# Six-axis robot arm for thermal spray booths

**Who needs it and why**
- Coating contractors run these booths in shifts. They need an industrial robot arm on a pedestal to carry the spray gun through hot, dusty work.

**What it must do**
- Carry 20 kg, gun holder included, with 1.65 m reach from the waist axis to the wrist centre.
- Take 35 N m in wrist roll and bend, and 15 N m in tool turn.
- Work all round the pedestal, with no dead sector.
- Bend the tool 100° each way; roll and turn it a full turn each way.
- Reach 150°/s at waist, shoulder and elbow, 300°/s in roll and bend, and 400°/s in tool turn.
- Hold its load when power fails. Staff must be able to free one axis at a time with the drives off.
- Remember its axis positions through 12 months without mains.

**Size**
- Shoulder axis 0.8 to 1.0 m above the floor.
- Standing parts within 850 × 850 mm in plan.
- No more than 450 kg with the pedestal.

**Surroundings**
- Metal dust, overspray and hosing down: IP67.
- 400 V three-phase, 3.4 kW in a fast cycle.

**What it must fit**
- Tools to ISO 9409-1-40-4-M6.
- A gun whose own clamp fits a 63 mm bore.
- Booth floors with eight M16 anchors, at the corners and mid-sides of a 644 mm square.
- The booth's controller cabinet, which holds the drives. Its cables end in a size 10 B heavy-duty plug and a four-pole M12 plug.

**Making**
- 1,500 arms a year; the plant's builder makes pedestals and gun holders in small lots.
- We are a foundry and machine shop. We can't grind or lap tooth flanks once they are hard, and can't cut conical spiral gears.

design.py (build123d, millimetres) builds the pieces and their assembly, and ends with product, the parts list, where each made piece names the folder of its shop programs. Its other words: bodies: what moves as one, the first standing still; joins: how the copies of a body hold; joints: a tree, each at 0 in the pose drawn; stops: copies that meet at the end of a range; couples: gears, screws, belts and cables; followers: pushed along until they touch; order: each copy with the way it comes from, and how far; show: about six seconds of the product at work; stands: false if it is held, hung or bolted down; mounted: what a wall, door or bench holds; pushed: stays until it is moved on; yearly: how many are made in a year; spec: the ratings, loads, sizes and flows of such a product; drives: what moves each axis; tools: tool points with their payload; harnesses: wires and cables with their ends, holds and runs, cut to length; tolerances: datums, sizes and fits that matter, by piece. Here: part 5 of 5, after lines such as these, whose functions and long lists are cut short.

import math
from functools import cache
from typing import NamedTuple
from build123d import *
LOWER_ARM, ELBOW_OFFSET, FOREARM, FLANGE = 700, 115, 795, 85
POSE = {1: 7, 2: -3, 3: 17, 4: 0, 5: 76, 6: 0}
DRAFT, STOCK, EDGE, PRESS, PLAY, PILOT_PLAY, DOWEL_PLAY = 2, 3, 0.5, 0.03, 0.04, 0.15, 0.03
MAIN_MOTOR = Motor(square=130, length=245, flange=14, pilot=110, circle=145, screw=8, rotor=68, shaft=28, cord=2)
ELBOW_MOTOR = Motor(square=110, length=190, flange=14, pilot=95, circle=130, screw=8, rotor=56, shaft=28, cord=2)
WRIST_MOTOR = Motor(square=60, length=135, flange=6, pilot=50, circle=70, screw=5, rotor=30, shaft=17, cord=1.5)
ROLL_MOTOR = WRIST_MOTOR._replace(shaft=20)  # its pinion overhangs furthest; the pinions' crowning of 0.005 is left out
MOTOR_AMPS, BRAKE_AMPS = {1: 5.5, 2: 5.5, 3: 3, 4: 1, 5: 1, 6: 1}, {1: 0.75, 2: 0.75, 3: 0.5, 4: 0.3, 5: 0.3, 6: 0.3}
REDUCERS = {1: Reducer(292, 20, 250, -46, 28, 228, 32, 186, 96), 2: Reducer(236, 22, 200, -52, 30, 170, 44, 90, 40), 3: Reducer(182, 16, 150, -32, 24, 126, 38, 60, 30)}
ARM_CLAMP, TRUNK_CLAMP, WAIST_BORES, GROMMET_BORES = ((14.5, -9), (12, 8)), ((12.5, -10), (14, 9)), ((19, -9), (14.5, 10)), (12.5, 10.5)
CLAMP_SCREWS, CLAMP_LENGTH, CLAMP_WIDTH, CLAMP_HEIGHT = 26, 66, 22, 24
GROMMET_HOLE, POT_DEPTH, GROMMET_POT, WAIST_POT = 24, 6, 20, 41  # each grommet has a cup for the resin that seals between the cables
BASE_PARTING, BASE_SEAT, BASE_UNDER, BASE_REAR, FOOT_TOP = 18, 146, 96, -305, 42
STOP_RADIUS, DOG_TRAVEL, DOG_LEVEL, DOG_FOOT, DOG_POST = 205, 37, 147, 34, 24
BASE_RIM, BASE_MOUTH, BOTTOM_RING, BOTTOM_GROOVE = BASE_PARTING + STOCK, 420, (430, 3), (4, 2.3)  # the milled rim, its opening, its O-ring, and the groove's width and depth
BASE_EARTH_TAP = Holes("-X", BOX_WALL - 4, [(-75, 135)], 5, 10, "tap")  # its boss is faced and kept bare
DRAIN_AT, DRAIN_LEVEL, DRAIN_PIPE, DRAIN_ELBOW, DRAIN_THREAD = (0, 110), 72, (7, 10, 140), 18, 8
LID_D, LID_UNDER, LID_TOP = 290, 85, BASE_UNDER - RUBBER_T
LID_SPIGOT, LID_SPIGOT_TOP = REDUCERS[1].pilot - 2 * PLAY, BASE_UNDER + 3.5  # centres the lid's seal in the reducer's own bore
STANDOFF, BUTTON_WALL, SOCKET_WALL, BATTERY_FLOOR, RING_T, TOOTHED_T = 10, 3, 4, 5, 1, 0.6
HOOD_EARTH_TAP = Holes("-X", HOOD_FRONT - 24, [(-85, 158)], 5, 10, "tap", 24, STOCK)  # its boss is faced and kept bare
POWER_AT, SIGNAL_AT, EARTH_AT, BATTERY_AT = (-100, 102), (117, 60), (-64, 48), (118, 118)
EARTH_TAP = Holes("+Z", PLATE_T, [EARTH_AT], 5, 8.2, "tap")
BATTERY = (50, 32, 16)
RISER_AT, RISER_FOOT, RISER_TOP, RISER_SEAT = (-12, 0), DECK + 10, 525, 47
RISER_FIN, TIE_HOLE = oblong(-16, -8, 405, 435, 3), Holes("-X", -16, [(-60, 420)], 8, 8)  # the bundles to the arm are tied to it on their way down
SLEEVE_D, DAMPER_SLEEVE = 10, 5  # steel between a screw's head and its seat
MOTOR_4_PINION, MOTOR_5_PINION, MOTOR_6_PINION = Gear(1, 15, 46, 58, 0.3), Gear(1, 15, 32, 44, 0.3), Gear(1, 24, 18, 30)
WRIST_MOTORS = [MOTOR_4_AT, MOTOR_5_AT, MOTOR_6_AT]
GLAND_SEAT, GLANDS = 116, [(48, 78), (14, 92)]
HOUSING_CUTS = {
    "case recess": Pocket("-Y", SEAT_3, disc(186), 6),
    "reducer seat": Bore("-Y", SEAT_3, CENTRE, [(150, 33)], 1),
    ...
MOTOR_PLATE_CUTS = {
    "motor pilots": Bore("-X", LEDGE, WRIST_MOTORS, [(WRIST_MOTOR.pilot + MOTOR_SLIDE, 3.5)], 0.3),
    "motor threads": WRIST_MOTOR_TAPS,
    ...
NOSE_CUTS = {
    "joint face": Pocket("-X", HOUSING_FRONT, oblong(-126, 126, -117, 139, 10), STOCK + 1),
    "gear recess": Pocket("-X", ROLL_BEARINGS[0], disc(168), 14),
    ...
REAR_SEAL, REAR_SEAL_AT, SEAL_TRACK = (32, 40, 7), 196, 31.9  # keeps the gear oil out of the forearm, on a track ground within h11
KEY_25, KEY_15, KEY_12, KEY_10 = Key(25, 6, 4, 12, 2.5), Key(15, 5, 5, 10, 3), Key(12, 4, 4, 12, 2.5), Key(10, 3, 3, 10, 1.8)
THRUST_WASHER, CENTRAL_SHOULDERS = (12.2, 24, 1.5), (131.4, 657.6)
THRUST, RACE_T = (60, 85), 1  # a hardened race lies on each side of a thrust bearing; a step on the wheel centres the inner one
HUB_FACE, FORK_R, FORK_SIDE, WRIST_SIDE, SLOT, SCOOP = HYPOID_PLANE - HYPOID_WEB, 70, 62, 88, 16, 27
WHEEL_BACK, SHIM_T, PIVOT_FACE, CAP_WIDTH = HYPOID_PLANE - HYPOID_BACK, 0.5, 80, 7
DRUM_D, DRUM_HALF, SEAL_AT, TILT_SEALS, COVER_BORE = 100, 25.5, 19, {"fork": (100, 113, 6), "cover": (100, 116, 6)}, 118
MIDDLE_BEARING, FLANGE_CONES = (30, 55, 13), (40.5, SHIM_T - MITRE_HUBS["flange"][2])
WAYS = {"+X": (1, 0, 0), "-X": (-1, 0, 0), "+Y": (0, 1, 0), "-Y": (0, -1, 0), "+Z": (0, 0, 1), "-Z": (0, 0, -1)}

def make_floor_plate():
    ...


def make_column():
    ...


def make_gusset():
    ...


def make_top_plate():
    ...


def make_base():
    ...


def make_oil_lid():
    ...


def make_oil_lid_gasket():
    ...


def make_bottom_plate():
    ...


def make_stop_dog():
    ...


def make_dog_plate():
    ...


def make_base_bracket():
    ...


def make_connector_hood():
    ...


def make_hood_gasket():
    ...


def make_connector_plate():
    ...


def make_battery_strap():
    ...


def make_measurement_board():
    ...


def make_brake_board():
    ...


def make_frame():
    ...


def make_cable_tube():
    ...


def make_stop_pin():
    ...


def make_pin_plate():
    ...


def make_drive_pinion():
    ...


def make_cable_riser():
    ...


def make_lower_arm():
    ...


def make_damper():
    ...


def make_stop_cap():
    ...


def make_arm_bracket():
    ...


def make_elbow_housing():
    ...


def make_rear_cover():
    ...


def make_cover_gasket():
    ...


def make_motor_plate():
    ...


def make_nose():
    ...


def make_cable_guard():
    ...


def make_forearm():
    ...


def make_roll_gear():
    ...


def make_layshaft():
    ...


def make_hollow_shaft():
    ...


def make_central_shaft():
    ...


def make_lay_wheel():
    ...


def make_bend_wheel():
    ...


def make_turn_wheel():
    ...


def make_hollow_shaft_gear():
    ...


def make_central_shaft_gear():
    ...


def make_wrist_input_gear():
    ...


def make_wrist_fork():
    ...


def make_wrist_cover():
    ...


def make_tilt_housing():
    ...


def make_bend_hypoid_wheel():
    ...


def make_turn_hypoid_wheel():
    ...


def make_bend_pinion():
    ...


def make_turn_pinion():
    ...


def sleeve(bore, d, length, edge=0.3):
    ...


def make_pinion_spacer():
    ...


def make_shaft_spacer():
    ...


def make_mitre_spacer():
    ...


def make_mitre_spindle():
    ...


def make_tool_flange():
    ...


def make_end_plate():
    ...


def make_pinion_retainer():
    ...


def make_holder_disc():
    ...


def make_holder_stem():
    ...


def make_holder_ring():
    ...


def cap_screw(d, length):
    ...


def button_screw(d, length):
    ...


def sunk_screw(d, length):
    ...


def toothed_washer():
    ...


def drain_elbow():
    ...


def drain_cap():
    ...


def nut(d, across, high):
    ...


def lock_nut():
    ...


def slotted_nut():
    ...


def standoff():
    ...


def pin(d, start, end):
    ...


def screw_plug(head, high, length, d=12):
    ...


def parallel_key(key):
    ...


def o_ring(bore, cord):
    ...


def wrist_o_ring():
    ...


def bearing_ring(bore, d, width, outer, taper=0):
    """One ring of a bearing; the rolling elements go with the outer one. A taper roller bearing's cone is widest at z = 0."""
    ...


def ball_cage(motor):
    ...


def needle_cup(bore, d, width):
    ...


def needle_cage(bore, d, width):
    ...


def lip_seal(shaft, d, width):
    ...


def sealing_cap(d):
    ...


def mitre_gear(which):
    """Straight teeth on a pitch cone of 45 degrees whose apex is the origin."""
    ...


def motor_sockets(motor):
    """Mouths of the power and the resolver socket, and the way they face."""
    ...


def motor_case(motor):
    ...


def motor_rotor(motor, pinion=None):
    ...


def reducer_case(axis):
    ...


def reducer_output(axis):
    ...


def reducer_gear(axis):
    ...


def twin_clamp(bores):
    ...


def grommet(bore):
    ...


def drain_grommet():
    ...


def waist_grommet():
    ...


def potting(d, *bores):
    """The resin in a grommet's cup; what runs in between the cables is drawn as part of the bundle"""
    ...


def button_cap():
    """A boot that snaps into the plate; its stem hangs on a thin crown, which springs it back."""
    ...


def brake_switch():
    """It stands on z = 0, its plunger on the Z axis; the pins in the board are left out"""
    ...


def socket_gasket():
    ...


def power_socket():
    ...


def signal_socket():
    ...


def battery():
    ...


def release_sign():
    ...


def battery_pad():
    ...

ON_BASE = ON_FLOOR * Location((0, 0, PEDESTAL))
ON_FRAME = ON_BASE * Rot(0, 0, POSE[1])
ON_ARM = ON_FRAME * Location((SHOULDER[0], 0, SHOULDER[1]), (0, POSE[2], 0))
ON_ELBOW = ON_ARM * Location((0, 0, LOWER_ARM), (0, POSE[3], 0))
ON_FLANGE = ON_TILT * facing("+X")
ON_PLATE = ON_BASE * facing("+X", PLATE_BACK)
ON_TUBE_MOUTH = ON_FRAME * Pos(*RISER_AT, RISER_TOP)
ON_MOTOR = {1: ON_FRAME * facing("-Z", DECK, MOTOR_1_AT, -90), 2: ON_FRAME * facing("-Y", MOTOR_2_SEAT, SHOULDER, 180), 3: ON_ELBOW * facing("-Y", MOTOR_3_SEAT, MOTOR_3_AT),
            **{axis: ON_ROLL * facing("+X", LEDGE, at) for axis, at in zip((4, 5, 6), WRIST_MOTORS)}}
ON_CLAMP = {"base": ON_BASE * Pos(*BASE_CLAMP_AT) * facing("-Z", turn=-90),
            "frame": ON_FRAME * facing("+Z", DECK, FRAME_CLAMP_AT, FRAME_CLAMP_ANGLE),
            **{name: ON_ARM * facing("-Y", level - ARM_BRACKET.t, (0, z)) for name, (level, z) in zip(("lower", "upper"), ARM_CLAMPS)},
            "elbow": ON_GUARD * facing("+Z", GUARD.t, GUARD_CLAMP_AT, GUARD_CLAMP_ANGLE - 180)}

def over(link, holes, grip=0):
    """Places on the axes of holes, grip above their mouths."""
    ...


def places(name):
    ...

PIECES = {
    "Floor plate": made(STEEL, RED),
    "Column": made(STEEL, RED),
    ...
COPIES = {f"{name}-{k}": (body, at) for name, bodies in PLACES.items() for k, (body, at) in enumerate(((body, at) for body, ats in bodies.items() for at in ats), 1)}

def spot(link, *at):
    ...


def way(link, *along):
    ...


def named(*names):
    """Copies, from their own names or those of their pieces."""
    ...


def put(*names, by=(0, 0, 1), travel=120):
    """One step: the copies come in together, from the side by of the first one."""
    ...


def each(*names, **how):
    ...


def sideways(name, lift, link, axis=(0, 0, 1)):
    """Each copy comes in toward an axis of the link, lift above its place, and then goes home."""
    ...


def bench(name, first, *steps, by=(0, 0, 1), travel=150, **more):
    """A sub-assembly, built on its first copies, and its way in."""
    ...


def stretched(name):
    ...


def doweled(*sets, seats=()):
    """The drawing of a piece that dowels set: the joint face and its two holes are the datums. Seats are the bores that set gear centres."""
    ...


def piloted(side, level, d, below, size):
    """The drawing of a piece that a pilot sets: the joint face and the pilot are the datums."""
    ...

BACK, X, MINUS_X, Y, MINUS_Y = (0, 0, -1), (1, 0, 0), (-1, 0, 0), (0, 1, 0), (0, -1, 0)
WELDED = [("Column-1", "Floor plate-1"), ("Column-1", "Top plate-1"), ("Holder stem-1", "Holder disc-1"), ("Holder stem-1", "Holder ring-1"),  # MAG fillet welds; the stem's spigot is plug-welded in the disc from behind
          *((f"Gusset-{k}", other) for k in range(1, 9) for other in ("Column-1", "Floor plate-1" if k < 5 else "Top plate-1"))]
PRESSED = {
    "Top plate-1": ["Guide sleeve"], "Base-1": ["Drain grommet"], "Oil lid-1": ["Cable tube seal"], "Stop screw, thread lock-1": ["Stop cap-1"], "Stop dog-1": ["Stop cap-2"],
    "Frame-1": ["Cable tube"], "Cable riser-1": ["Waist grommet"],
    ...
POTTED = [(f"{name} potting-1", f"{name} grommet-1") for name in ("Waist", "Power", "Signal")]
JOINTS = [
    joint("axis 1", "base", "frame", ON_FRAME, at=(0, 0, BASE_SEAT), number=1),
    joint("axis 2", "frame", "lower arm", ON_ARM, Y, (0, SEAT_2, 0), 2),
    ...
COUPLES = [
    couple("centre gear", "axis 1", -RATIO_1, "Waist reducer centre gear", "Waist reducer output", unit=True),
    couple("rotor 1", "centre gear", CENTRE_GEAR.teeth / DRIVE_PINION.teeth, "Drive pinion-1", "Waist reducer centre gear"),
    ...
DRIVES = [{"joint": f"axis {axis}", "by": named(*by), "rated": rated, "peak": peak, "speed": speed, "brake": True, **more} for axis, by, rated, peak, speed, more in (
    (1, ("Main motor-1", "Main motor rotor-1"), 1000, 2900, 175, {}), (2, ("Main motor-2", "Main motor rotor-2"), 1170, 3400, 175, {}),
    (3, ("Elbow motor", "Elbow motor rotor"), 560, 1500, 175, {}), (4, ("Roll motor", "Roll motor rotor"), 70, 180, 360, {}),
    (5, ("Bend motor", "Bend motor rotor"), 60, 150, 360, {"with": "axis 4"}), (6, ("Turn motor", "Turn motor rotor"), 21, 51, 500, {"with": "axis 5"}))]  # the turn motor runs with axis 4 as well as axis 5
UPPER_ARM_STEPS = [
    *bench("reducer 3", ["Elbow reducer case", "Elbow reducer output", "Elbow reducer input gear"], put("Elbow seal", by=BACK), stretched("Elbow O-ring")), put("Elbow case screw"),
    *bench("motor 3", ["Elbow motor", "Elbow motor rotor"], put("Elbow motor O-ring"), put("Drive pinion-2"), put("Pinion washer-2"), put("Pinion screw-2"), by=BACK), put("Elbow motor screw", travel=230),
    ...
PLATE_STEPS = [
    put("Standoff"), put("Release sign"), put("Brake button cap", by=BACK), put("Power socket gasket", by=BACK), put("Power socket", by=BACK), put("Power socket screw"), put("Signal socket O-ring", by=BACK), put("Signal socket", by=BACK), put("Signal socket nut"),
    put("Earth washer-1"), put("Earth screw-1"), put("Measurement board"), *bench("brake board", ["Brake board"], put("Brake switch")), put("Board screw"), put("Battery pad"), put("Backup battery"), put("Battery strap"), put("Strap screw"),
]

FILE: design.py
ROBOT_STEPS = [  # clamps and grommets are listed before the harness, but are closed round it
    put("Stop dog"), put("Dog plate"), put("Dog plate screw"), put("Stop cap-2", by=BACK), put("Lifting hole cap"),
    *bench("reducer 1", ["Waist reducer case", "Waist reducer output", "Waist reducer centre gear"], put("Waist seal", by=BACK), stretched("Waist O-ring")), put("Waist case screw"), put("Waist output O-ring"),
    *bench("frame", ["Frame"], put("Cable tube", by=BACK), put("Stop pin", by=BACK), put("Pin plate", by=BACK), put("Pin plate screw"), travel=200), put("Waist output screw"),
    put("Oil lid gasket", by=BACK), *bench("oil lid", ["Oil lid"], put("Cable tube seal"), put("Drain elbow", by=BACK), by=BACK), put("Oil lid screw"),
    put("Drain grommet"), put("Drain pipe", travel=150), put("Drain cap"),
    *bench("reducer 2", ["Shoulder reducer case", "Shoulder reducer output", "Shoulder reducer input gear"], put("Shoulder seal", by=BACK), stretched("Shoulder O-ring")), put("Shoulder case screw"),
    stretched("Riser O-ring"), {"put": ["Cable riser-1"], "path": [way(ON_FRAME, 0, 0, 18), way(ON_FRAME, 0, 150, 0)]}, put("Riser screw"), put("Waist grommet"), *each("Oil plug-1", "Oil plug-2", "Oil plug-3"),
    *bench("motor 1", ["Main motor-1", "Main motor rotor-1"], put("Main motor O-ring-1"), put("Drive pinion-1"), put("Pinion washer-1"), put("Pinion screw-1"), by=BACK),
    *bench("motor 2", ["Main motor-2", "Main motor rotor-2"], put("Main motor O-ring-2"), by=BACK), put(*named("Motor screw")[:4], travel=270), put(*named("Motor screw")[4:], travel=270),
    *bench("lower arm", ["Lower arm"], *each("Damper", "Damper sleeve", "Damper screw", "Stop screw", "Blanking screw"), put("Stop cap-1", by=BACK), by=MINUS_Y), put("Shoulder output screw"),
    *bench("upper arm", ["Elbow housing"], *UPPER_ARM_STEPS, *each(*named("Oil plug")[3:], travel=30), by=Y), put("Elbow output screw"),
    *bench("base bracket", ["Base bracket"], put("Trunk clamp-1"), put("Bracket clamp screw-3", "Bracket clamp screw-4"), put("Clamp nut-3", "Clamp nut-4"), by=MINUS_X), put("Base bracket screw"),
    put("Arm bracket"), *each("Cable clamp-1", "Cable clamp-2", "Cable clamp-3", "Clamp screw", travel=45),
    put("Power grommet"), put("Signal grommet"), put("Earth washer-2"), put("Earth screw-2"),
    put("Hood gasket-1", by=BACK), put("Connector hood", by=MINUS_X), put("Earth washer-3"), put("Earth screw-3"), put("Hood gasket-2", by=BACK), *bench("connector plate", ["Connector plate"], *PLATE_STEPS, by=BACK), put("Hood screw"),
    put("Cover gasket", by=BACK), put("Rear cover", by=MINUS_X), put("Rear cover screw"), put("Bottom O-ring", by=BACK), put("Bottom plate", by=BACK), put("Bottom screw"),
    *({"put": [resin], "in_place": "poured"} for resin, _ in POTTED),
]
ORDER = [
    {"put": ["Floor plate-1"]}, put("Column"), put("Top plate"), *each("Gusset", by=X), put("Anchor stud"), put("Anchor washer"), put("Anchor nut"), put("Guide sleeve"),
    *bench("robot", ["Base"], *ROBOT_STEPS), *sideways("Base washer", 20, ON_BASE), *sideways("Base bolt", 70, ON_BASE),
    put("Holder pin"), *bench("gun holder", ["Holder disc"], put("Holder stem"), put("Holder ring", by=X)), *sideways("Holder screw", 30, ON_FLANGE),
]

# The controller's cabinet holds the six inverters, the supplies and the stop circuit. Its stop button drops two contactors in series, which cut the inverters and the brake coils' own supply.
# 400 V   power socket -> U, V and W of each motor: 5.5 A for axes 1 and 2 (17 A peak), 3 A for axis 3, 1 A for each wrist axis
# 24 V    RELEASE, from those contactors: power socket, 2.9 A -> brake board J1, fuse 5 A -> the rest contact of each button -> J2 -> each brake coil -> J2 -> B0V
# 24 V    SERVICE, live only while the cabinet's key is turned, or the battery pack is plugged in on poles 26 and 27: power socket, 0.75 A -> J1, fuse 2 A -> the button that is held -> that brake coil
# 24 V    signal socket, 0.3 A -> measurement board J7, fuse 0.5 A -> 9 V -> exciter -> J1 to J6 -> each motor's resolver and thermistor; positions go back on RS-485
# 7.2 V   backup battery -> measurement board J8, fuse 0.25 A -> processor and exciter, in bursts: 0.25 mA on average, 14 months with the cabinet off
# PE      the power socket's leading earth contact, listed as pole 43 -> welded splice -> each motor, the connector plate, the hood and the base, each by a wire of its own
# SCREEN  each resolver cable's drain wire -> pin 9 of J1 to J6 -> the board's three plated holes -> standoffs -> connector plate
MOTORS = {1: (MAIN_MOTOR, "Main motor-1"), 2: (MAIN_MOTOR, "Main motor-2"), 3: (ELBOW_MOTOR, "Elbow motor-1"), 4: (ROLL_MOTOR, "Roll motor-1"), 5: (WRIST_MOTOR, "Bend motor-1"), 6: (WRIST_MOTOR, "Turn motor-1")}
MOTOR_CABLES = {1: (1.5, 7.2), 2: (1.5, 7.2), 3: (0.75, 6), 4: (0.75, 6), 5: (0.75, 6), 6: (0.75, 6)}  # mm2 of the phases and the earth, and the size over the jacket
RESOLVER_CORES = (("EXC+", "white"), ("EXC-", "brown"), ("SIN{}+", "green"), ("SIN{}-", "yellow"), ("COS{}+", "grey"), ("COS{}-", "pink"), ("PTC{}", "blue"), ("GND", "red"), ("SCREEN", "black"))


def led(link, *points):
    return [spot(link, *at) for at in points]


def arm_harness(k, plugs):
    """The way from the base clamp to the six motors, for the power (0) or the signal bundle (1). Where axis 1 twists them, wires and cables lie loose; along the arm a sleeve gathers them."""
    ends, holds, x, free = {}, {}, ARM_CLAMP[k][1], iter(FREE_LENGTHS[k])
    for axis, (motor, copy) in MOTORS.items():
        mouths, out = motor_sockets(motor)
        ends[f"m{axis}"] = {"on": copy, "by": plugs[motor in (WRIST_MOTOR, ROLL_MOTOR)], "at": spot(ON_MOTOR[axis], *mouths[k]), "out": way(ON_MOTOR[axis], *out), "keyed": "numbered sleeve",
                            "row": way(ON_MOTOR[axis], *(X if motor in (WRIST_MOTOR, ROLL_MOTOR) else Y))}
    for (name, clamp), copy in zip(ON_CLAMP.items(), named("Trunk clamp", "Cable clamp")):
        holds[name] = {"by": copy, "at": spot(clamp, (TRUNK_CLAMP if "Trunk" in copy else ARM_CLAMP)[k][1], 0, CLAMP_HEIGHT / 2), "along": way(clamp, *Y)}
    u, v = GLANDS[k]
    holds["grommet"] = {"by": named("Power grommet", "Signal grommet")[k], "at": spot(ON_ELBOW, u, GLAND_SEAT - 4, v), "along": way(ON_ELBOW, *Y)}
    holds["tube"] = {"by": "Waist grommet-1", "at": spot(ON_TUBE_MOUTH, WAIST_BORES[k][1], 0, -5), "along": way(ON_FRAME)}
    holds["waist"] = {"at": spot(ON_TUBE_MOUTH, WAIST_BORES[k][1], 0, 12), "along": way(ON_FRAME)}
    holds["riser"] = {"tie": "Cable riser-1", "at": spot(ON_FRAME, RISER_AT[0] + (-11, 9.5)[k], TIE_HOLE.spots[0][0] - 7, TIE_HOLE.spots[0][1]), "along": way(ON_FRAME)}
    holds["box branch"] = {"at": spot(ON_CLAMP["base"], TRUNK_CLAMP[k][1], -30, CLAMP_HEIGHT / 2), "along": way(ON_BASE, *X)}
    holds["elbow branch"] = {"at": spot(ON_ELBOW, 217, 70, 4 - 19 * k), "along": way(ON_ELBOW, *Y)}
    holds["wrist branch"] = {"at": spot(ON_ELBOW, -40, 40 * k, 110), "along": way(ON_ELBOW, *MINUS_X)}
    ways = [
        ("box branch", [], "base"),
        ("base", led(ON_BASE, (-130 - 8 * k, 25 + 20 * k, 60), (14 * k - 75, 100 + 25 * k, 46), (5 + 46 * k, 105 + 12 * k, 38), (45 * k - 3, 42 - 8 * k, 46)) + led(ON_FRAME, (22 * k - 14, 8 - 8 * k, 110), (x + RISER_AT[0], 0, 360)), ("jackets", "tube")[k]),
        *[("jackets", [], "tube")] * (k == 0),
        ("tube", [], "waist"),
        ("waist", led(ON_FRAME, (x - 25, 45, 578), (x - 35, 135, 555), (20 * k - 85, 205 - 20 * k, 510)), "m1"),
        ("waist", led(ON_FRAME, (x - 12, 42, 576), (x - 25, 115, 510 - 15 * k), (15 * k - 52, 200, 460 - 30 * k)), "m2"),
        ("waist", led(ON_FRAME, (x - 12, -42, 582), (x - 12, -84, 535)), "riser"),
        ("riser", led(ON_FRAME, (x - 16, -72, 315)), "frame"),
        ("frame", led(ON_FRAME, (x + 35, -195, 305), (x + 100, -250, 430)), "lower"),
        ("lower", led(ON_ARM, (x, -236, 375)), "upper"),
        ("upper", led(ON_ARM, (x + 30, -225, 670 - 6 * k), (130, -175, 700 - 16 * k)) + led(ON_ELBOW, (205, -80, 4 - 17 * k)), "elbow"),
        ("elbow", [], "elbow branch"),
        ("elbow branch", led(ON_ELBOW, (215 - 10 * k, 140, 15 * k - 45)), "m3"),
        ("elbow branch", led(ON_ELBOW, (195, 160 + 15 * k, 30), (u + 70, 200 + 18 * k, v - 12), (u + 6, 165, v)), "grommet"),
        ("grommet", led(ON_ELBOW, (u - 14, 46 + 26 * k, v + 24 - 12 * k)), "wrist branch"),
        *(("wrist branch", led(ON_ELBOW, (-88, (y + 40 * k) / 2, 118), (-104, y, (z + 103 + 24 * k + 118) / 2)), f"m{axis}") for axis, (y, z) in zip((4, 5, 6), WRIST_MOTORS)),
    ]
    sleeved = ("riser", "frame", "lower", "upper", "elbow", "elbow branch", "grommet")
    return ends, holds, [{"via": [start, next(free), *points, end], **({"cover": "sleeve"} if end in sleeved else {})} for start, points, end in ways]


def earth_ring(k, link, tap, out):
    return {"on": f"Earth screw-{k}", "by": "ring M5", "at": spot(over(link, tap)[0], 0, 0, TOOTHED_T), "out": way(link, *out), "row": way(link, *WAYS[tap.side])}

def power_harness():
    """Each motor has one round screened cable, on whose jacket its plug's gland seals. The jackets end inside the riser, under the resin, where each screen joins its earth core; the cores go on singly."""
    ends, holds, runs = arm_harness(0, ("M23 6", "Mini-Fit 2x3"))
    wires = [["RELEASE", "socket.25", "supply.1", "0.5 mm2 red", 2.9], ["SERVICE", "socket.27", "supply.2", "0.5 mm2 orange", 0.75], ["B0V", "socket.26", "supply.3", "0.5 mm2 blue", 2.9],
             *(["PE", "splice.1", end, "2.5 mm2 green-yellow"] for end in ("socket.43", "earth.1", "base earth.1", "hood earth.1"))]
    cables = []
    for axis, (size, d) in MOTOR_CABLES.items():
        cores = [*((f"{phase}{axis}", f"socket.{3 * axis + k - 3}", pole, size, colour, MOTOR_AMPS[axis]) for k, (phase, pole, colour) in enumerate(zip("UVW", (1, 4, 6), ("brown", "black", "grey")), 1)),
                 ("PE", "splice.1", 3, size, "green-yellow", 0), (f"BRAKE{axis}", f"brakes.{axis}", 2, 0.5, "red", BRAKE_AMPS[axis]), ("B0V", f"brakes.{axis + 6}", 5, 0.5, "white", BRAKE_AMPS[axis])]
        wires += [[net, start, f"jackets.{6 * axis + pole - 6}", f"{mm2} mm2 PTFE flex 600 V {colour}", amps] for net, start, pole, mm2, colour, amps in cores]
        cables.append({"kind": f"4x{size}+2x0.5 screened PTFE robot cable 600 V", "d": d, "from": "jackets", "to": f"m{axis}",
                       "cores": [[net, str(6 * axis + pole - 6), str(pole), f"{colour} {mm2} mm2", amps] for net, _, pole, mm2, colour, amps in cores]})
    return {"name": "Power", "after": "Earth screw-2", "wires": wires, "cables": cables,
            "ends": {**ends, "socket": {"on": "Connector plate-1", "drawn": "Power socket-1", "by": "heavy-duty 43", "at": spot(ON_PLATE, *POWER_AT, 14), "out": way(ON_PLATE)},
                     "supply": {"board": "Brake board-1", "ref": "J1"}, "brakes": {"board": "Brake board-1", "ref": "J2"},
                     "splice": {"by": "splice", "at": spot(ON_BASE, -290, -30, 50), "along": way(ON_BASE, *X)},
                     "jackets": {"by": "strip", "body": "frame", "at": spot(ON_TUBE_MOUTH, WAIST_BORES[0][1], 0, -30), "along": way(ON_FRAME)},
                     "earth": earth_ring(1, ON_PLATE, EARTH_TAP, MINUS_X), "base earth": earth_ring(2, ON_BASE, BASE_EARTH_TAP, MINUS_Y), "hood earth": earth_ring(3, ON_BASE, HOOD_EARTH_TAP, BACK)},
            "holds": holds,
            "runs": [*runs, *({"via": [end, free + SERVICE_LOOP, "box branch"], "cover": cover} for end, free, cover in (("socket", 175, "sleeve"), ("supply", 160, "ties"), ("brakes", 170, "ties"))), ["splice", 75, "box branch"],
                     ["earth", 175 + SERVICE_LOOP, *led(ON_BASE, (-340, -108, 56)), "box branch"], ["base earth", 205, *led(ON_BASE, (-285, -112, 128), (-300, -60, 110)), "box branch"],
                     ["hood earth", 200, *led(ON_BASE, (-330, -75, 80)), "box branch"]]}


def signal_harness():
    ends, holds, runs = arm_harness(1, ("M17 9", "Micro-Fit 2x5"))
    return {"name": "Resolvers", "after": "Signal grommet-1",
            "cables": [{"kind": "8x0.14 screened twisted-pair robot cable", "d": 4.8, "from": f"j{axis}", "to": f"m{axis}",
                        "cores": [[net.format(axis), str(k), str(k), colour, 0.03] for k, (net, colour) in enumerate(RESOLVER_CORES, 1)]} for axis in MOTORS],
            "ends": {**ends, **{f"j{axis}": {"board": "Measurement board-1", "ref": f"J{axis}", "keyed": "numbered sleeve"} for axis in MOTORS}},
            "holds": holds,
            "runs": [*runs, *([f"j{axis}", free + SERVICE_LOOP, "box branch"] for axis, free in zip(MOTORS, (140, 135, 130, 135, 140, 150)))]}


SERVICE_LOOP = 100  # slack in the connector box, so that the plate comes off far enough for a hand to reach its plugs
FREE_LENGTHS = [[30, 800, 25, 17, 345, 345, 265, 172, 435, 430, 470, 68, 175, 370, 172, 175, 152, 152], [30, 917, 17, 320, 360, 265, 168, 440, 430, 475, 64, 155, 410, 105, 205, 180, 215]]
HARNESSES = [
    power_harness(), signal_harness(),
    {"name": "Bus", "after": "Strap screw-1", "runs": [{"via": ["socket", 85, *led(ON_PLATE, (101, 67, 56)), "board"], "cover": "twisted"}],
     "ends": {"socket": {"on": "Connector plate-1", "drawn": "Signal socket-1", "by": "M12 4", "at": spot(ON_PLATE, *SIGNAL_AT, 12), "out": way(ON_PLATE)}, "board": {"board": "Measurement board-1", "ref": "J7"}},
     "wires": [[net, f"socket.{pole}", f"board.{k}", f"AWG24 {colour}", 0.3] for k, (net, pole, colour) in enumerate((("+24V", 1, "brown"), ("GND", 3, "blue"), ("BUS_A", 2, "white"), ("BUS_B", 4, "black")), 1)]},
    {"name": "Battery", "after": "Strap screw-1", "runs": [["battery", 85, *led(ON_PLATE, (104, 78, 34), (94, 88, 56)), "board"]],
     "ends": {"battery": {"on": "Backup battery-1", "by": "lead", "at": spot(ON_PLATE, BATTERY_AT[0] - 12, BATTERY_AT[1] - BATTERY[0] / 2, 16.5), "out": way(ON_PLATE, *MINUS_Y), "row": way(ON_PLATE)},
              "board": {"board": "Measurement board-1", "ref": "J8"}},
     "wires": [["BAT", "battery.1", "board.1", "AWG26 red", 0.05], ["GND", "battery.2", "board.2", "AWG26 black", 0.05]]},
]

if __name__ == "__main__":
    assembly = Compound(children=[
        *[at * make_floor_plate() for at in places("Floor plate")],  # Floor plate
        *[at * make_column() for at in places("Column")],  # Column
        *[at * make_gusset() for at in places("Gusset")],  # Gusset
        *[at * make_top_plate() for at in places("Top plate")],  # Top plate
        *[at * pin(16, -55, 0) for at in places("Anchor stud")],  # Anchor stud
        *[at * sleeve(17, 30, 3, 0) for at in places("Anchor washer")],  # Anchor washer
        *[at * nut(16, 24, 14.8) for at in places("Anchor nut")],  # Anchor nut
        *[at * sleeve(17, 22 + PRESS, 12, 0.5) for at in places("Guide sleeve")],  # Guide sleeve
        *[at * make_base() for at in places("Base")],  # Base
        *[at * sleeve(17, 30, 3, 0) for at in places("Base washer")],  # Base washer
        *[at * cap_screw(16, 60) for at in places("Base bolt")],  # Base bolt
        *[at * screw_plug(38, 12, 14) for at in places("Lifting hole cap")],  # Lifting hole cap
        *[at * make_stop_dog() for at in places("Stop dog")],  # Stop dog
        *[at * make_dog_plate() for at in places("Dog plate")],  # Dog plate
        *[at * sunk_screw(10, 25) for at in places("Dog plate screw")],  # Dog plate screw
        *[at * reducer_case(1) for at in places("Waist reducer case")],  # Waist reducer case
        *[at * reducer_output(1) for at in places("Waist reducer output")],  # Waist reducer output
        *[at * reducer_gear(1) for at in places("Waist reducer centre gear")],  # Waist reducer centre gear
        *[at * lip_seal(*REDUCERS[1].seal) for at in places("Waist seal")],  # Waist seal
        *[at * o_ring(245, 3) for at in places("Waist O-ring")],  # Waist O-ring
        *[at * o_ring(219, 2) for at in places("Waist output O-ring")],  # Waist output O-ring
        *[at * cap_screw(10, 35) for at in places("Waist case screw")],  # Waist case screw
        *[at * cap_screw(10, 80) for at in places("Waist output screw")],  # Waist output screw
        *[at * make_oil_lid() for at in places("Oil lid")],  # Oil lid
        *[at * make_oil_lid_gasket() for at in places("Oil lid gasket")],  # Oil lid gasket
        *[at * cap_screw(6, 20) for at in places("Oil lid screw")],  # Oil lid screw
        *[at * lip_seal(65, 85, 8) for at in places("Cable tube seal")],  # Cable tube seal
        *[at * drain_elbow() for at in places("Drain elbow")],  # Drain elbow
        *[at * drain_grommet() for at in places("Drain grommet")],  # Drain grommet
        *[at * sleeve(*DRAIN_PIPE) for at in places("Drain pipe")],  # Drain pipe
        *[at * drain_cap() for at in places("Drain cap")],  # Drain cap
        *[at * o_ring(*BOTTOM_RING) for at in places("Bottom O-ring")],  # Bottom O-ring
        *[at * make_bottom_plate() for at in places("Bottom plate")],  # Bottom plate
        *[at * button_screw(6, 12) for at in places("Bottom screw")],  # Bottom screw
        *[at * make_hood_gasket() for at in places("Hood gasket")],  # Hood gasket
        *[at * make_connector_hood() for at in places("Connector hood")],  # Connector hood
        *[at * make_connector_plate() for at in places("Connector plate")],  # Connector plate
        *[at * cap_screw(6, 90) for at in places("Hood screw")],  # Hood screw
        *[at * power_socket() for at in places("Power socket")],  # Power socket
        *[at * socket_gasket() for at in places("Power socket gasket")],  # Power socket gasket
        *[at * cap_screw(4, 12) for at in places("Power socket screw")],  # Power socket screw
        *[at * signal_socket() for at in places("Signal socket")],  # Signal socket
        *[at * nut(16, 19, 3) for at in places("Signal socket nut")],  # Signal socket nut
        *[at * o_ring(17, 1.5) for at in places("Signal socket O-ring")],  # Signal socket O-ring
        *[at * toothed_washer() for at in places("Earth washer")],  # Earth washer
        *[at * cap_screw(5, 8) for at in places("Earth screw")],  # Earth screw
        *[at * standoff() for at in places("Standoff")],  # Standoff
        *[at * make_measurement_board() for at in places("Measurement board")],  # Measurement board
        *[at * make_brake_board() for at in places("Brake board")],  # Brake board
        *[at * brake_switch() for at in places("Brake switch")],  # Brake switch
        *[at * cap_screw(3, 6) for at in places("Board screw")],  # Board screw
        *[at * button_cap() for at in places("Brake button cap")],  # Brake button cap
        *[at * battery() for at in places("Backup battery")],  # Backup battery
        *[at * battery_pad() for at in places("Battery pad")],  # Battery pad
        *[at * make_battery_strap() for at in places("Battery strap")],  # Battery strap
        *[at * cap_screw(4, 6) for at in places("Strap screw")],  # Strap screw
        *[at * release_sign() for at in places("Release sign")],  # Release sign
        *[at * make_frame() for at in places("Frame")],  # Frame
        *[at * make_cable_tube() for at in places("Cable tube")],  # Cable tube
        *[at * waist_grommet() for at in places("Waist grommet")],  # Waist grommet
        *[at * potting(WAIST_POT, *WAIST_BORES) for at in places("Waist potting")],  # Waist potting
        *[at * make_stop_pin() for at in places("Stop pin")],  # Stop pin
        *[at * make_pin_plate() for at in places("Pin plate")],  # Pin plate
        *[at * button_screw(6, 16) for at in places("Pin plate screw")],  # Pin plate screw
        *[at * screw_plug(17, 3, 12) for at in places("Oil plug")],  # Oil plug
        *[at * screw_plug(12, 3, 8, 8) for at in places("Wrist oil plug")],  # Wrist oil plug
        *[at * motor_case(MAIN_MOTOR) for at in places("Main motor")],  # Main motor
        *[at * motor_rotor(MAIN_MOTOR) for at in places("Main motor rotor")],  # Main motor rotor
        *[at * o_ring(112, 2) for at in places("Main motor O-ring")],  # Main motor O-ring
        *[at * cap_screw(8, 25) for at in places("Motor screw")],  # Motor screw
        *[at * make_drive_pinion() for at in places("Drive pinion")],  # Drive pinion
        *[at * sleeve(9, 28, 3, 0) for at in places("Pinion washer")],  # Pinion washer
        *[at * button_screw(8, 20) for at in places("Pinion screw, thread lock")],  # Pinion screw, thread lock
        *[at * reducer_case(2) for at in places("Shoulder reducer case")],  # Shoulder reducer case
        *[at * reducer_output(2) for at in places("Shoulder reducer output")],  # Shoulder reducer output
        *[at * reducer_gear(2) for at in places("Shoulder reducer input gear")],  # Shoulder reducer input gear
        *[at * lip_seal(*REDUCERS[2].seal) for at in places("Shoulder seal")],  # Shoulder seal
        *[at * o_ring(195, 3) for at in places("Shoulder O-ring")],  # Shoulder O-ring
        *[at * cap_screw(8, 35) for at in places("Shoulder case screw")],  # Shoulder case screw
        *[at * make_cable_riser() for at in places("Cable riser")],  # Cable riser
        *[at * o_ring(61.5, 2) for at in places("Riser O-ring")],  # Riser O-ring
        *[at * cap_screw(6, 30) for at in places("Riser screw, thread lock")],  # Riser screw, thread lock
        *[at * make_base_bracket() for at in places("Base bracket")],  # Base bracket
        *[at * cap_screw(6, 12) for at in places("Base bracket screw, thread lock")],  # Base bracket screw, thread lock
        *[at * twin_clamp(TRUNK_CLAMP) for at in places("Trunk clamp")],  # Trunk clamp
        *[at * twin_clamp(ARM_CLAMP) for at in places("Cable clamp")],  # Cable clamp
        *[at * cap_screw(6, 35) for at in places("Clamp screw")],  # Clamp screw
        *[at * cap_screw(6, 35) for at in places("Bracket clamp screw")],  # Bracket clamp screw
        *[at * lock_nut() for at in places("Clamp nut")],  # Clamp nut
        *[at * make_lower_arm() for at in places("Lower arm")],  # Lower arm
        *[at * cap_screw(12, 45) for at in places("Shoulder output screw")],  # Shoulder output screw
        *[at * cap_screw(10, 45) for at in places("Elbow output screw")],  # Elbow output screw
        *[at * make_arm_bracket() for at in places("Arm bracket")],  # Arm bracket
        *[at * make_damper() for at in places("Damper")],  # Damper
        *[at * sleeve(8.2, SLEEVE_D + 0.5, DAMPER_SLEEVE, 0) for at in places("Damper sleeve")],  # Damper sleeve
        *[at * button_screw(8, 16) for at in places("Damper screw, thread lock")],  # Damper screw, thread lock
        *[at * cap_screw(16, 25) for at in places("Stop screw, thread lock")],  # Stop screw, thread lock
        *[at * make_stop_cap() for at in places("Stop cap")],  # Stop cap
        *[at * cap_screw(6, 10) for at in places("Blanking screw, thread lock")],  # Blanking screw, thread lock
        *[at * make_elbow_housing() for at in places("Elbow housing")],  # Elbow housing
        *[at * reducer_case(3) for at in places("Elbow reducer case")],  # Elbow reducer case
        *[at * reducer_output(3) for at in places("Elbow reducer output")],  # Elbow reducer output
        *[at * reducer_gear(3) for at in places("Elbow reducer input gear")],  # Elbow reducer input gear
        *[at * lip_seal(*REDUCERS[3].seal) for at in places("Elbow seal")],  # Elbow seal
        *[at * o_ring(145, 3) for at in places("Elbow O-ring")],  # Elbow O-ring
        *[at * cap_screw(8, 30) for at in places("Elbow case screw")],  # Elbow case screw
        *[at * motor_case(ELBOW_MOTOR) for at in places("Elbow motor")],  # Elbow motor
        *[at * motor_rotor(ELBOW_MOTOR) for at in places("Elbow motor rotor")],  # Elbow motor rotor
        *[at * o_ring(97, 2) for at in places("Elbow motor O-ring")],  # Elbow motor O-ring
        *[at * cap_screw(8, 30) for at in places("Elbow motor screw")],  # Elbow motor screw
        *[at * make_motor_plate() for at in places("Motor plate")],  # Motor plate
        *[at * pin(6, 0, 16) for at in places("Motor plate dowel")],  # Motor plate dowel
        *[at * cap_screw(6, 25) for at in places("Motor plate screw")],  # Motor plate screw
        *[at * motor_case(ROLL_MOTOR) for at in places("Roll motor")],  # Roll motor
        *[at * motor_rotor(ROLL_MOTOR, MOTOR_4_PINION) for at in places("Roll motor rotor")],  # Roll motor rotor
        *[at * motor_case(WRIST_MOTOR) for at in places("Bend motor")],  # Bend motor
        *[at * motor_rotor(WRIST_MOTOR, MOTOR_5_PINION) for at in places("Bend motor rotor")],  # Bend motor rotor
        *[at * motor_case(WRIST_MOTOR) for at in places("Turn motor")],  # Turn motor
        *[at * motor_rotor(WRIST_MOTOR, MOTOR_6_PINION) for at in places("Turn motor rotor")],  # Turn motor rotor
        *[at * ball_cage(ROLL_MOTOR) for at in places("Roll motor ball cage")],  # Roll motor ball cage
        *[at * ball_cage(WRIST_MOTOR) for at in places("Bend motor ball cage")],  # Bend motor ball cage
        *[at * ball_cage(WRIST_MOTOR) for at in places("Turn motor ball cage")],  # Turn motor ball cage
        *[at * o_ring(52, 1.5) for at in places("Wrist motor O-ring")],  # Wrist motor O-ring
        *[at * cap_screw(5, 14) for at in places("Wrist motor screw")],  # Wrist motor screw
        *[at * grommet(GROMMET_BORES[0]) for at in places("Power grommet")],  # Power grommet
        *[at * grommet(GROMMET_BORES[1]) for at in places("Signal grommet")],  # Signal grommet
        *[at * potting(GROMMET_POT, (GROMMET_BORES[0], 0)) for at in places("Power potting")],  # Power potting
        *[at * potting(GROMMET_POT, (GROMMET_BORES[1], 0)) for at in places("Signal potting")],  # Signal potting
        *[at * make_cover_gasket() for at in places("Cover gasket")],  # Cover gasket
        *[at * make_rear_cover() for at in places("Rear cover")],  # Rear cover
        *[at * cap_screw(5, 20) for at in places("Rear cover screw")],  # Rear cover screw
        *[at * make_nose() for at in places("Nose")],  # Nose
        *[at * pin(8, 0, 20) for at in places("Nose dowel")],  # Nose dowel
        *[at * cap_screw(8, 45) for at in places("Nose screw")],  # Nose screw
        *[at * make_cable_guard() for at in places("Cable guard")],  # Cable guard
        *[at * make_forearm() for at in places("Forearm")],  # Forearm
        *[at * bearing_ring(70, 100, 20, True, 0.2) for at in places("Roll bearing cup")],  # Roll bearing cup
        *[at * bearing_ring(70, 100, 20, False, 0.2) for at in places("Roll bearing cone")],  # Roll bearing cone
        *[at * lip_seal(80, 100, 10) for at in places("Roll seal")],  # Roll seal
        *[at * sleeve(70.2, 80, 1, 0) for at in places("Roll shim")],  # Roll shim
        *[at * make_roll_gear() for at in places("Roll gear")],  # Roll gear
        *[at * cap_screw(6, 20) for at in places("Roll gear screw, thread lock")],  # Roll gear screw, thread lock
        *[at * make_layshaft() for at in places("Layshaft")],  # Layshaft
        *[at * make_lay_wheel() for at in places("Lay wheel")],  # Lay wheel
        *[at * slotted_nut() for at in places("Lay wheel nut, thread lock")],  # Lay wheel nut, thread lock
        *[at * bearing_ring(12, 28, 8, True) for at in places("Gear case bearing outer")],  # Gear case bearing outer
        *[at * bearing_ring(12, 28, 8, False) for at in places("Gear case bearing inner")],  # Gear case bearing inner
        *[at * bearing_ring(12, 24, 6, True) for at in places("Layshaft bearing outer")],  # Layshaft bearing outer
        *[at * bearing_ring(12, 24, 6, False) for at in places("Layshaft bearing inner")],  # Layshaft bearing inner
        *[at * bearing_ring(10, 26, 8, True) for at in places("Central bearing outer")],  # Central bearing outer
        *[at * bearing_ring(10, 26, 8, False) for at in places("Central bearing inner")],  # Central bearing inner
        *[at * make_hollow_shaft() for at in places("Hollow shaft")],  # Hollow shaft
        *[at * bearing_ring(30, 42, 7, True) for at in places("Shaft bearing outer")],  # Shaft bearing outer
        *[at * bearing_ring(30, 42, 7, False) for at in places("Shaft bearing inner")],  # Shaft bearing inner
        *[at * lip_seal(30, 42, 7) for at in places("Shaft seal")],  # Shaft seal
        *[at * lip_seal(SEAL_TRACK, *REAR_SEAL[1:]) for at in places("Rear shaft seal")],  # Rear shaft seal
        *[at * bearing_ring(30, 42, 7, True) for at in places("Rear shaft bearing outer")],  # Rear shaft bearing outer
        *[at * bearing_ring(30, 42, 7, False) for at in places("Rear shaft bearing inner")],  # Rear shaft bearing inner
        *[at * make_shaft_spacer() for at in places("Shaft spacer")],  # Shaft spacer
        *[at * lip_seal(12, 16, 3) for at in places("Central seal")],  # Central seal
        *[at * make_bend_wheel() for at in places("Bend wheel")],  # Bend wheel
        *[at * make_hollow_shaft_gear() for at in places("Hollow shaft gear")],  # Hollow shaft gear
        *[at * needle_cup(12, 16, 10) for at in places("Central needle cup")],  # Central needle cup
        *[at * needle_cage(12, 16, 10) for at in places("Central needle cage")],  # Central needle cage
        *[at * make_central_shaft() for at in places("Central shaft")],  # Central shaft
        *[at * make_turn_wheel() for at in places("Turn wheel")],  # Turn wheel
        *[at * make_central_shaft_gear() for at in places("Central shaft gear")],  # Central shaft gear
        *[at * sleeve(*THRUST_WASHER, 0) for at in places("Central thrust washer")],  # Central thrust washer
        *[at * parallel_key(KEY_25) for at in places("Key 6")],  # Key 6
        *[at * parallel_key(KEY_15) for at in places("Key 5")],  # Key 5
        *[at * parallel_key(KEY_12) for at in places("Key 4")],  # Key 4
        *[at * parallel_key(KEY_10) for at in places("Key 3")],  # Key 3
        *[at * make_wrist_fork() for at in places("Wrist fork")],  # Wrist fork
        *[at * wrist_o_ring() for at in places("Wrist O-ring")],  # Wrist O-ring
        *[at * cap_screw(8, 30) for at in places("Wrist screw")],  # Wrist screw
        *[at * make_wrist_cover() for at in places("Wrist cover")],  # Wrist cover
        *[at * o_ring(114.5, 2) for at in places("Wrist cover O-ring")],  # Wrist cover O-ring
        *[at * cap_screw(5, 16) for at in places("Wrist cover screw")],  # Wrist cover screw
        *[at * make_bend_pinion() for at in places("Bend pinion")],  # Bend pinion
        *[at * make_turn_pinion() for at in places("Turn pinion")],  # Turn pinion
        *[at * bearing_ring(15, 35, 15.9, True) for at in places("Pinion bearing outer")],  # Pinion bearing outer
        *[at * bearing_ring(15, 35, 15.9, False) for at in places("Pinion bearing inner")],  # Pinion bearing inner
        *[at * needle_cup(22, 28, 16) for at in places("Pinion needle cup")],  # Pinion needle cup
        *[at * needle_cage(22, 28, 16) for at in places("Pinion needle cage")],  # Pinion needle cage
        *[at * make_pinion_spacer() for at in places("Pinion spacer")],  # Pinion spacer
        *[at * make_wrist_input_gear() for at in places("Wrist input gear")],  # Wrist input gear
        *[at * sleeve(5.5, 18, 2, 0) for at in places("End washer")],  # End washer
        *[at * button_screw(5, 12) for at in places("End screw, thread lock")],  # End screw, thread lock
        *[at * make_pinion_retainer() for at in places("Pinion retainer")],  # Pinion retainer
        *[at * sunk_screw(5, 16) for at in places("Retainer screw, thread lock")],  # Retainer screw, thread lock
        *[at * make_tilt_housing() for at in places("Tilt housing")],  # Tilt housing
        *[at * lip_seal(*TILT_SEALS["fork"]) for at in places("Tilt seal, fork side")],  # Tilt seal, fork side
        *[at * lip_seal(*TILT_SEALS["cover"]) for at in places("Tilt seal, cover side")],  # Tilt seal, cover side
        *[at * sleeve(*THRUST, 2.97) for at in places("Thrust cage")],  # Thrust cage
        *[at * sleeve(*THRUST, RACE_T, 0) for at in places("Thrust race")],  # Thrust race
        *[at * sleeve(*THRUST, SHIM_T, 0) for at in places("Mesh shim")],  # Mesh shim
        *[at * bearing_ring(25, 47, 15, True, 0.2) for at in places("Pivot bearing cup")],  # Pivot bearing cup
        *[at * bearing_ring(25, 47, 15, False, 0.2) for at in places("Pivot bearing cone")],  # Pivot bearing cone
        *[at * sleeve(25.1, 35, SHIM_T, 0) for at in places("Pivot shim")],  # Pivot shim
        *[at * make_end_plate() for at in places("End plate")],  # End plate
        *[at * sunk_screw(8, 16) for at in places("End plate screw, thread lock")],  # End plate screw, thread lock
        *[at * sealing_cap(52) for at in places("Side cap")],  # Side cap
        *[at * bearing_ring(*MIDDLE_BEARING, True) for at in places("Middle bearing outer")],  # Middle bearing outer
        *[at * bearing_ring(*MIDDLE_BEARING, False) for at in places("Middle bearing inner")],  # Middle bearing inner
        *[at * make_bend_hypoid_wheel() for at in places("Bend hypoid wheel")],  # Bend hypoid wheel
        *[at * make_turn_hypoid_wheel() for at in places("Turn hypoid wheel")],  # Turn hypoid wheel
        *[at * cap_screw(5, 14) for at in places("Hypoid wheel screw, thread lock")],  # Hypoid wheel screw, thread lock
        *[at * make_mitre_spindle() for at in places("Mitre spindle")],  # Mitre spindle
        *[at * mitre_gear("spindle") for at in places("Mitre pinion")],  # Mitre pinion
        *[at * mitre_gear("flange") for at in places("Mitre gear")],  # Mitre gear
        *[at * make_tool_flange() for at in places("Tool flange")],  # Tool flange
        *[at * make_mitre_spacer() for at in places("Mitre spacer")],  # Mitre spacer
        *[at * bearing_ring(20, 37, 12, True, 0.2) for at in places("Flange bearing cup")],  # Flange bearing cup
        *[at * bearing_ring(20, 37, 12, False, 0.2) for at in places("Flange bearing cone")],  # Flange bearing cone
        *[at * sleeve(20.1, 28, SHIM_T, 0) for at in places("Flange shim")],  # Flange shim
        *[at * lip_seal(25, 37, 5) for at in places("Flange seal")],  # Flange seal
        *[at * sealing_cap(37) for at in places("Tail cap")],  # Tail cap
        *[at * pin(6, 0, 16) for at in places("Holder pin")],  # Holder pin
        *[at * make_holder_disc() for at in places("Holder disc")],  # Holder disc
        *[at * make_holder_stem() for at in places("Holder stem")],  # Holder stem
        *[at * make_holder_ring() for at in places("Holder ring")],  # Holder ring
        *[at * cap_screw(6, 25) for at in places("Holder screw")],  # Holder screw
    ])

product = {
    "name": "Six-axis industrial robot arm, 20 kg, 1.65 m, on a pedestal",
    "yearly": 1500,  # of the arm; pedestal and holder are made by the plant's builder in small lots
    "pieces": {name: spec if "bought" in spec else {"folder": name.lower().replace(" ", "_"), **spec} for name, spec in PIECES.items()},
    "bodies": {body: [copy for copy, (owner, _) in COPIES.items() if owner == body] for body in ["base", *(j["moves"] for j in JOINTS)]},
    "joins": [*([*pair, "weld"] for pair in WELDED), *([copy, host, "press"] for host, names in PRESSED.items() for copy in named(*names)),
              *([copy, "Connector plate-1", "snap"] for copy in named("Brake button cap")), *([copy, "Brake board-1", "solder"] for copy in named("Brake switch")),
              *([*pair, "glue"] for pair in (*POTTED, ("Middle bearing outer-1", "Tilt housing-1"), ("Release sign-1", "Connector plate-1")))],
    "joints": JOINTS,
    "couples": COUPLES,
    "stops": [{"joint": "dog", "at": end, "between": ["Stop dog-1", "Dog plate-1"]} for end in (-DOG_TRAVEL, DOG_TRAVEL)],  # the controller ends the axes' ranges; the stops of axes 1 to 3 lie just past them
    "followers": [{"joint": "dog", "between": ["Stop cap-2", "Stop pin-1"], "pushed": True}],  # the dog gives way, so that the waist reaches 180 degrees both ways
    "drives": DRIVES,
    "tools": [{"on": "Tool flange-1", "at": spot(ON_FLANGE, 0, 0, FLANGE), "payload_kg": 20}],
    "harnesses": HARNESSES,
    "order": ORDER,
    "tolerances": {"Elbow housing": doweled(HOUSING_CUTS["nose dowels"], HOUSING_CUTS["plate dowels"]),
                   "Nose": doweled(NOSE_CUTS["dowel holes"], seats=[NOSE_CUTS["rear seat"], NOSE_CUTS["layshaft seat"]]),
                   "Motor plate": doweled(MOTOR_PLATE_CUTS["dowel holes"], seats=MOTOR_PLATE_CUTS["bearing seats"]),
                   "Base": piloted("+Z", BASE_SEAT, REDUCERS[1].pilot, 25, "H8"), "Oil lid": piloted("+Z", LID_TOP, LID_SPIGOT, -2, "h7"),
                   "Wrist fork": piloted("+Y", FORK_SIDE, COVER_BORE, 4.5, [0, PLAY]), "Wrist cover": piloted("+Z", FORK_SIDE, COVER_BORE - PLAY, 0.5, "h7")},
    "stands": False,
    "mounted": ["Floor plate-1", *named("Anchor stud")],
    "show": [
        {"move": {"axis 1": -50, "axis 2": 30, "axis 3": -12, "axis 4": 30, "axis 5": -30, "axis 6": 45}, "seconds": 1.2},
        {"move": {"axis 1": 45, "axis 2": 30, "axis 3": -12, "axis 4": -30, "axis 5": -30, "axis 6": -45}, "seconds": 1.6},
        {"move": {"axis 1": 45, "axis 2": 42, "axis 3": 5, "axis 4": -20, "axis 5": -125, "axis 6": -90}, "seconds": 0.9},
        {"move": {"axis 1": -50, "axis 2": 42, "axis 3": 5, "axis 4": 20, "axis 5": -125, "axis 6": 90}, "seconds": 1.6},
        {"move": {f"axis {axis}": 0 for axis in POSE}, "seconds": 1.2},
    ],
    "spec": {"grams": 272000 + 117000, "volts": 400, "watts": 3400, "ip": 67},
}
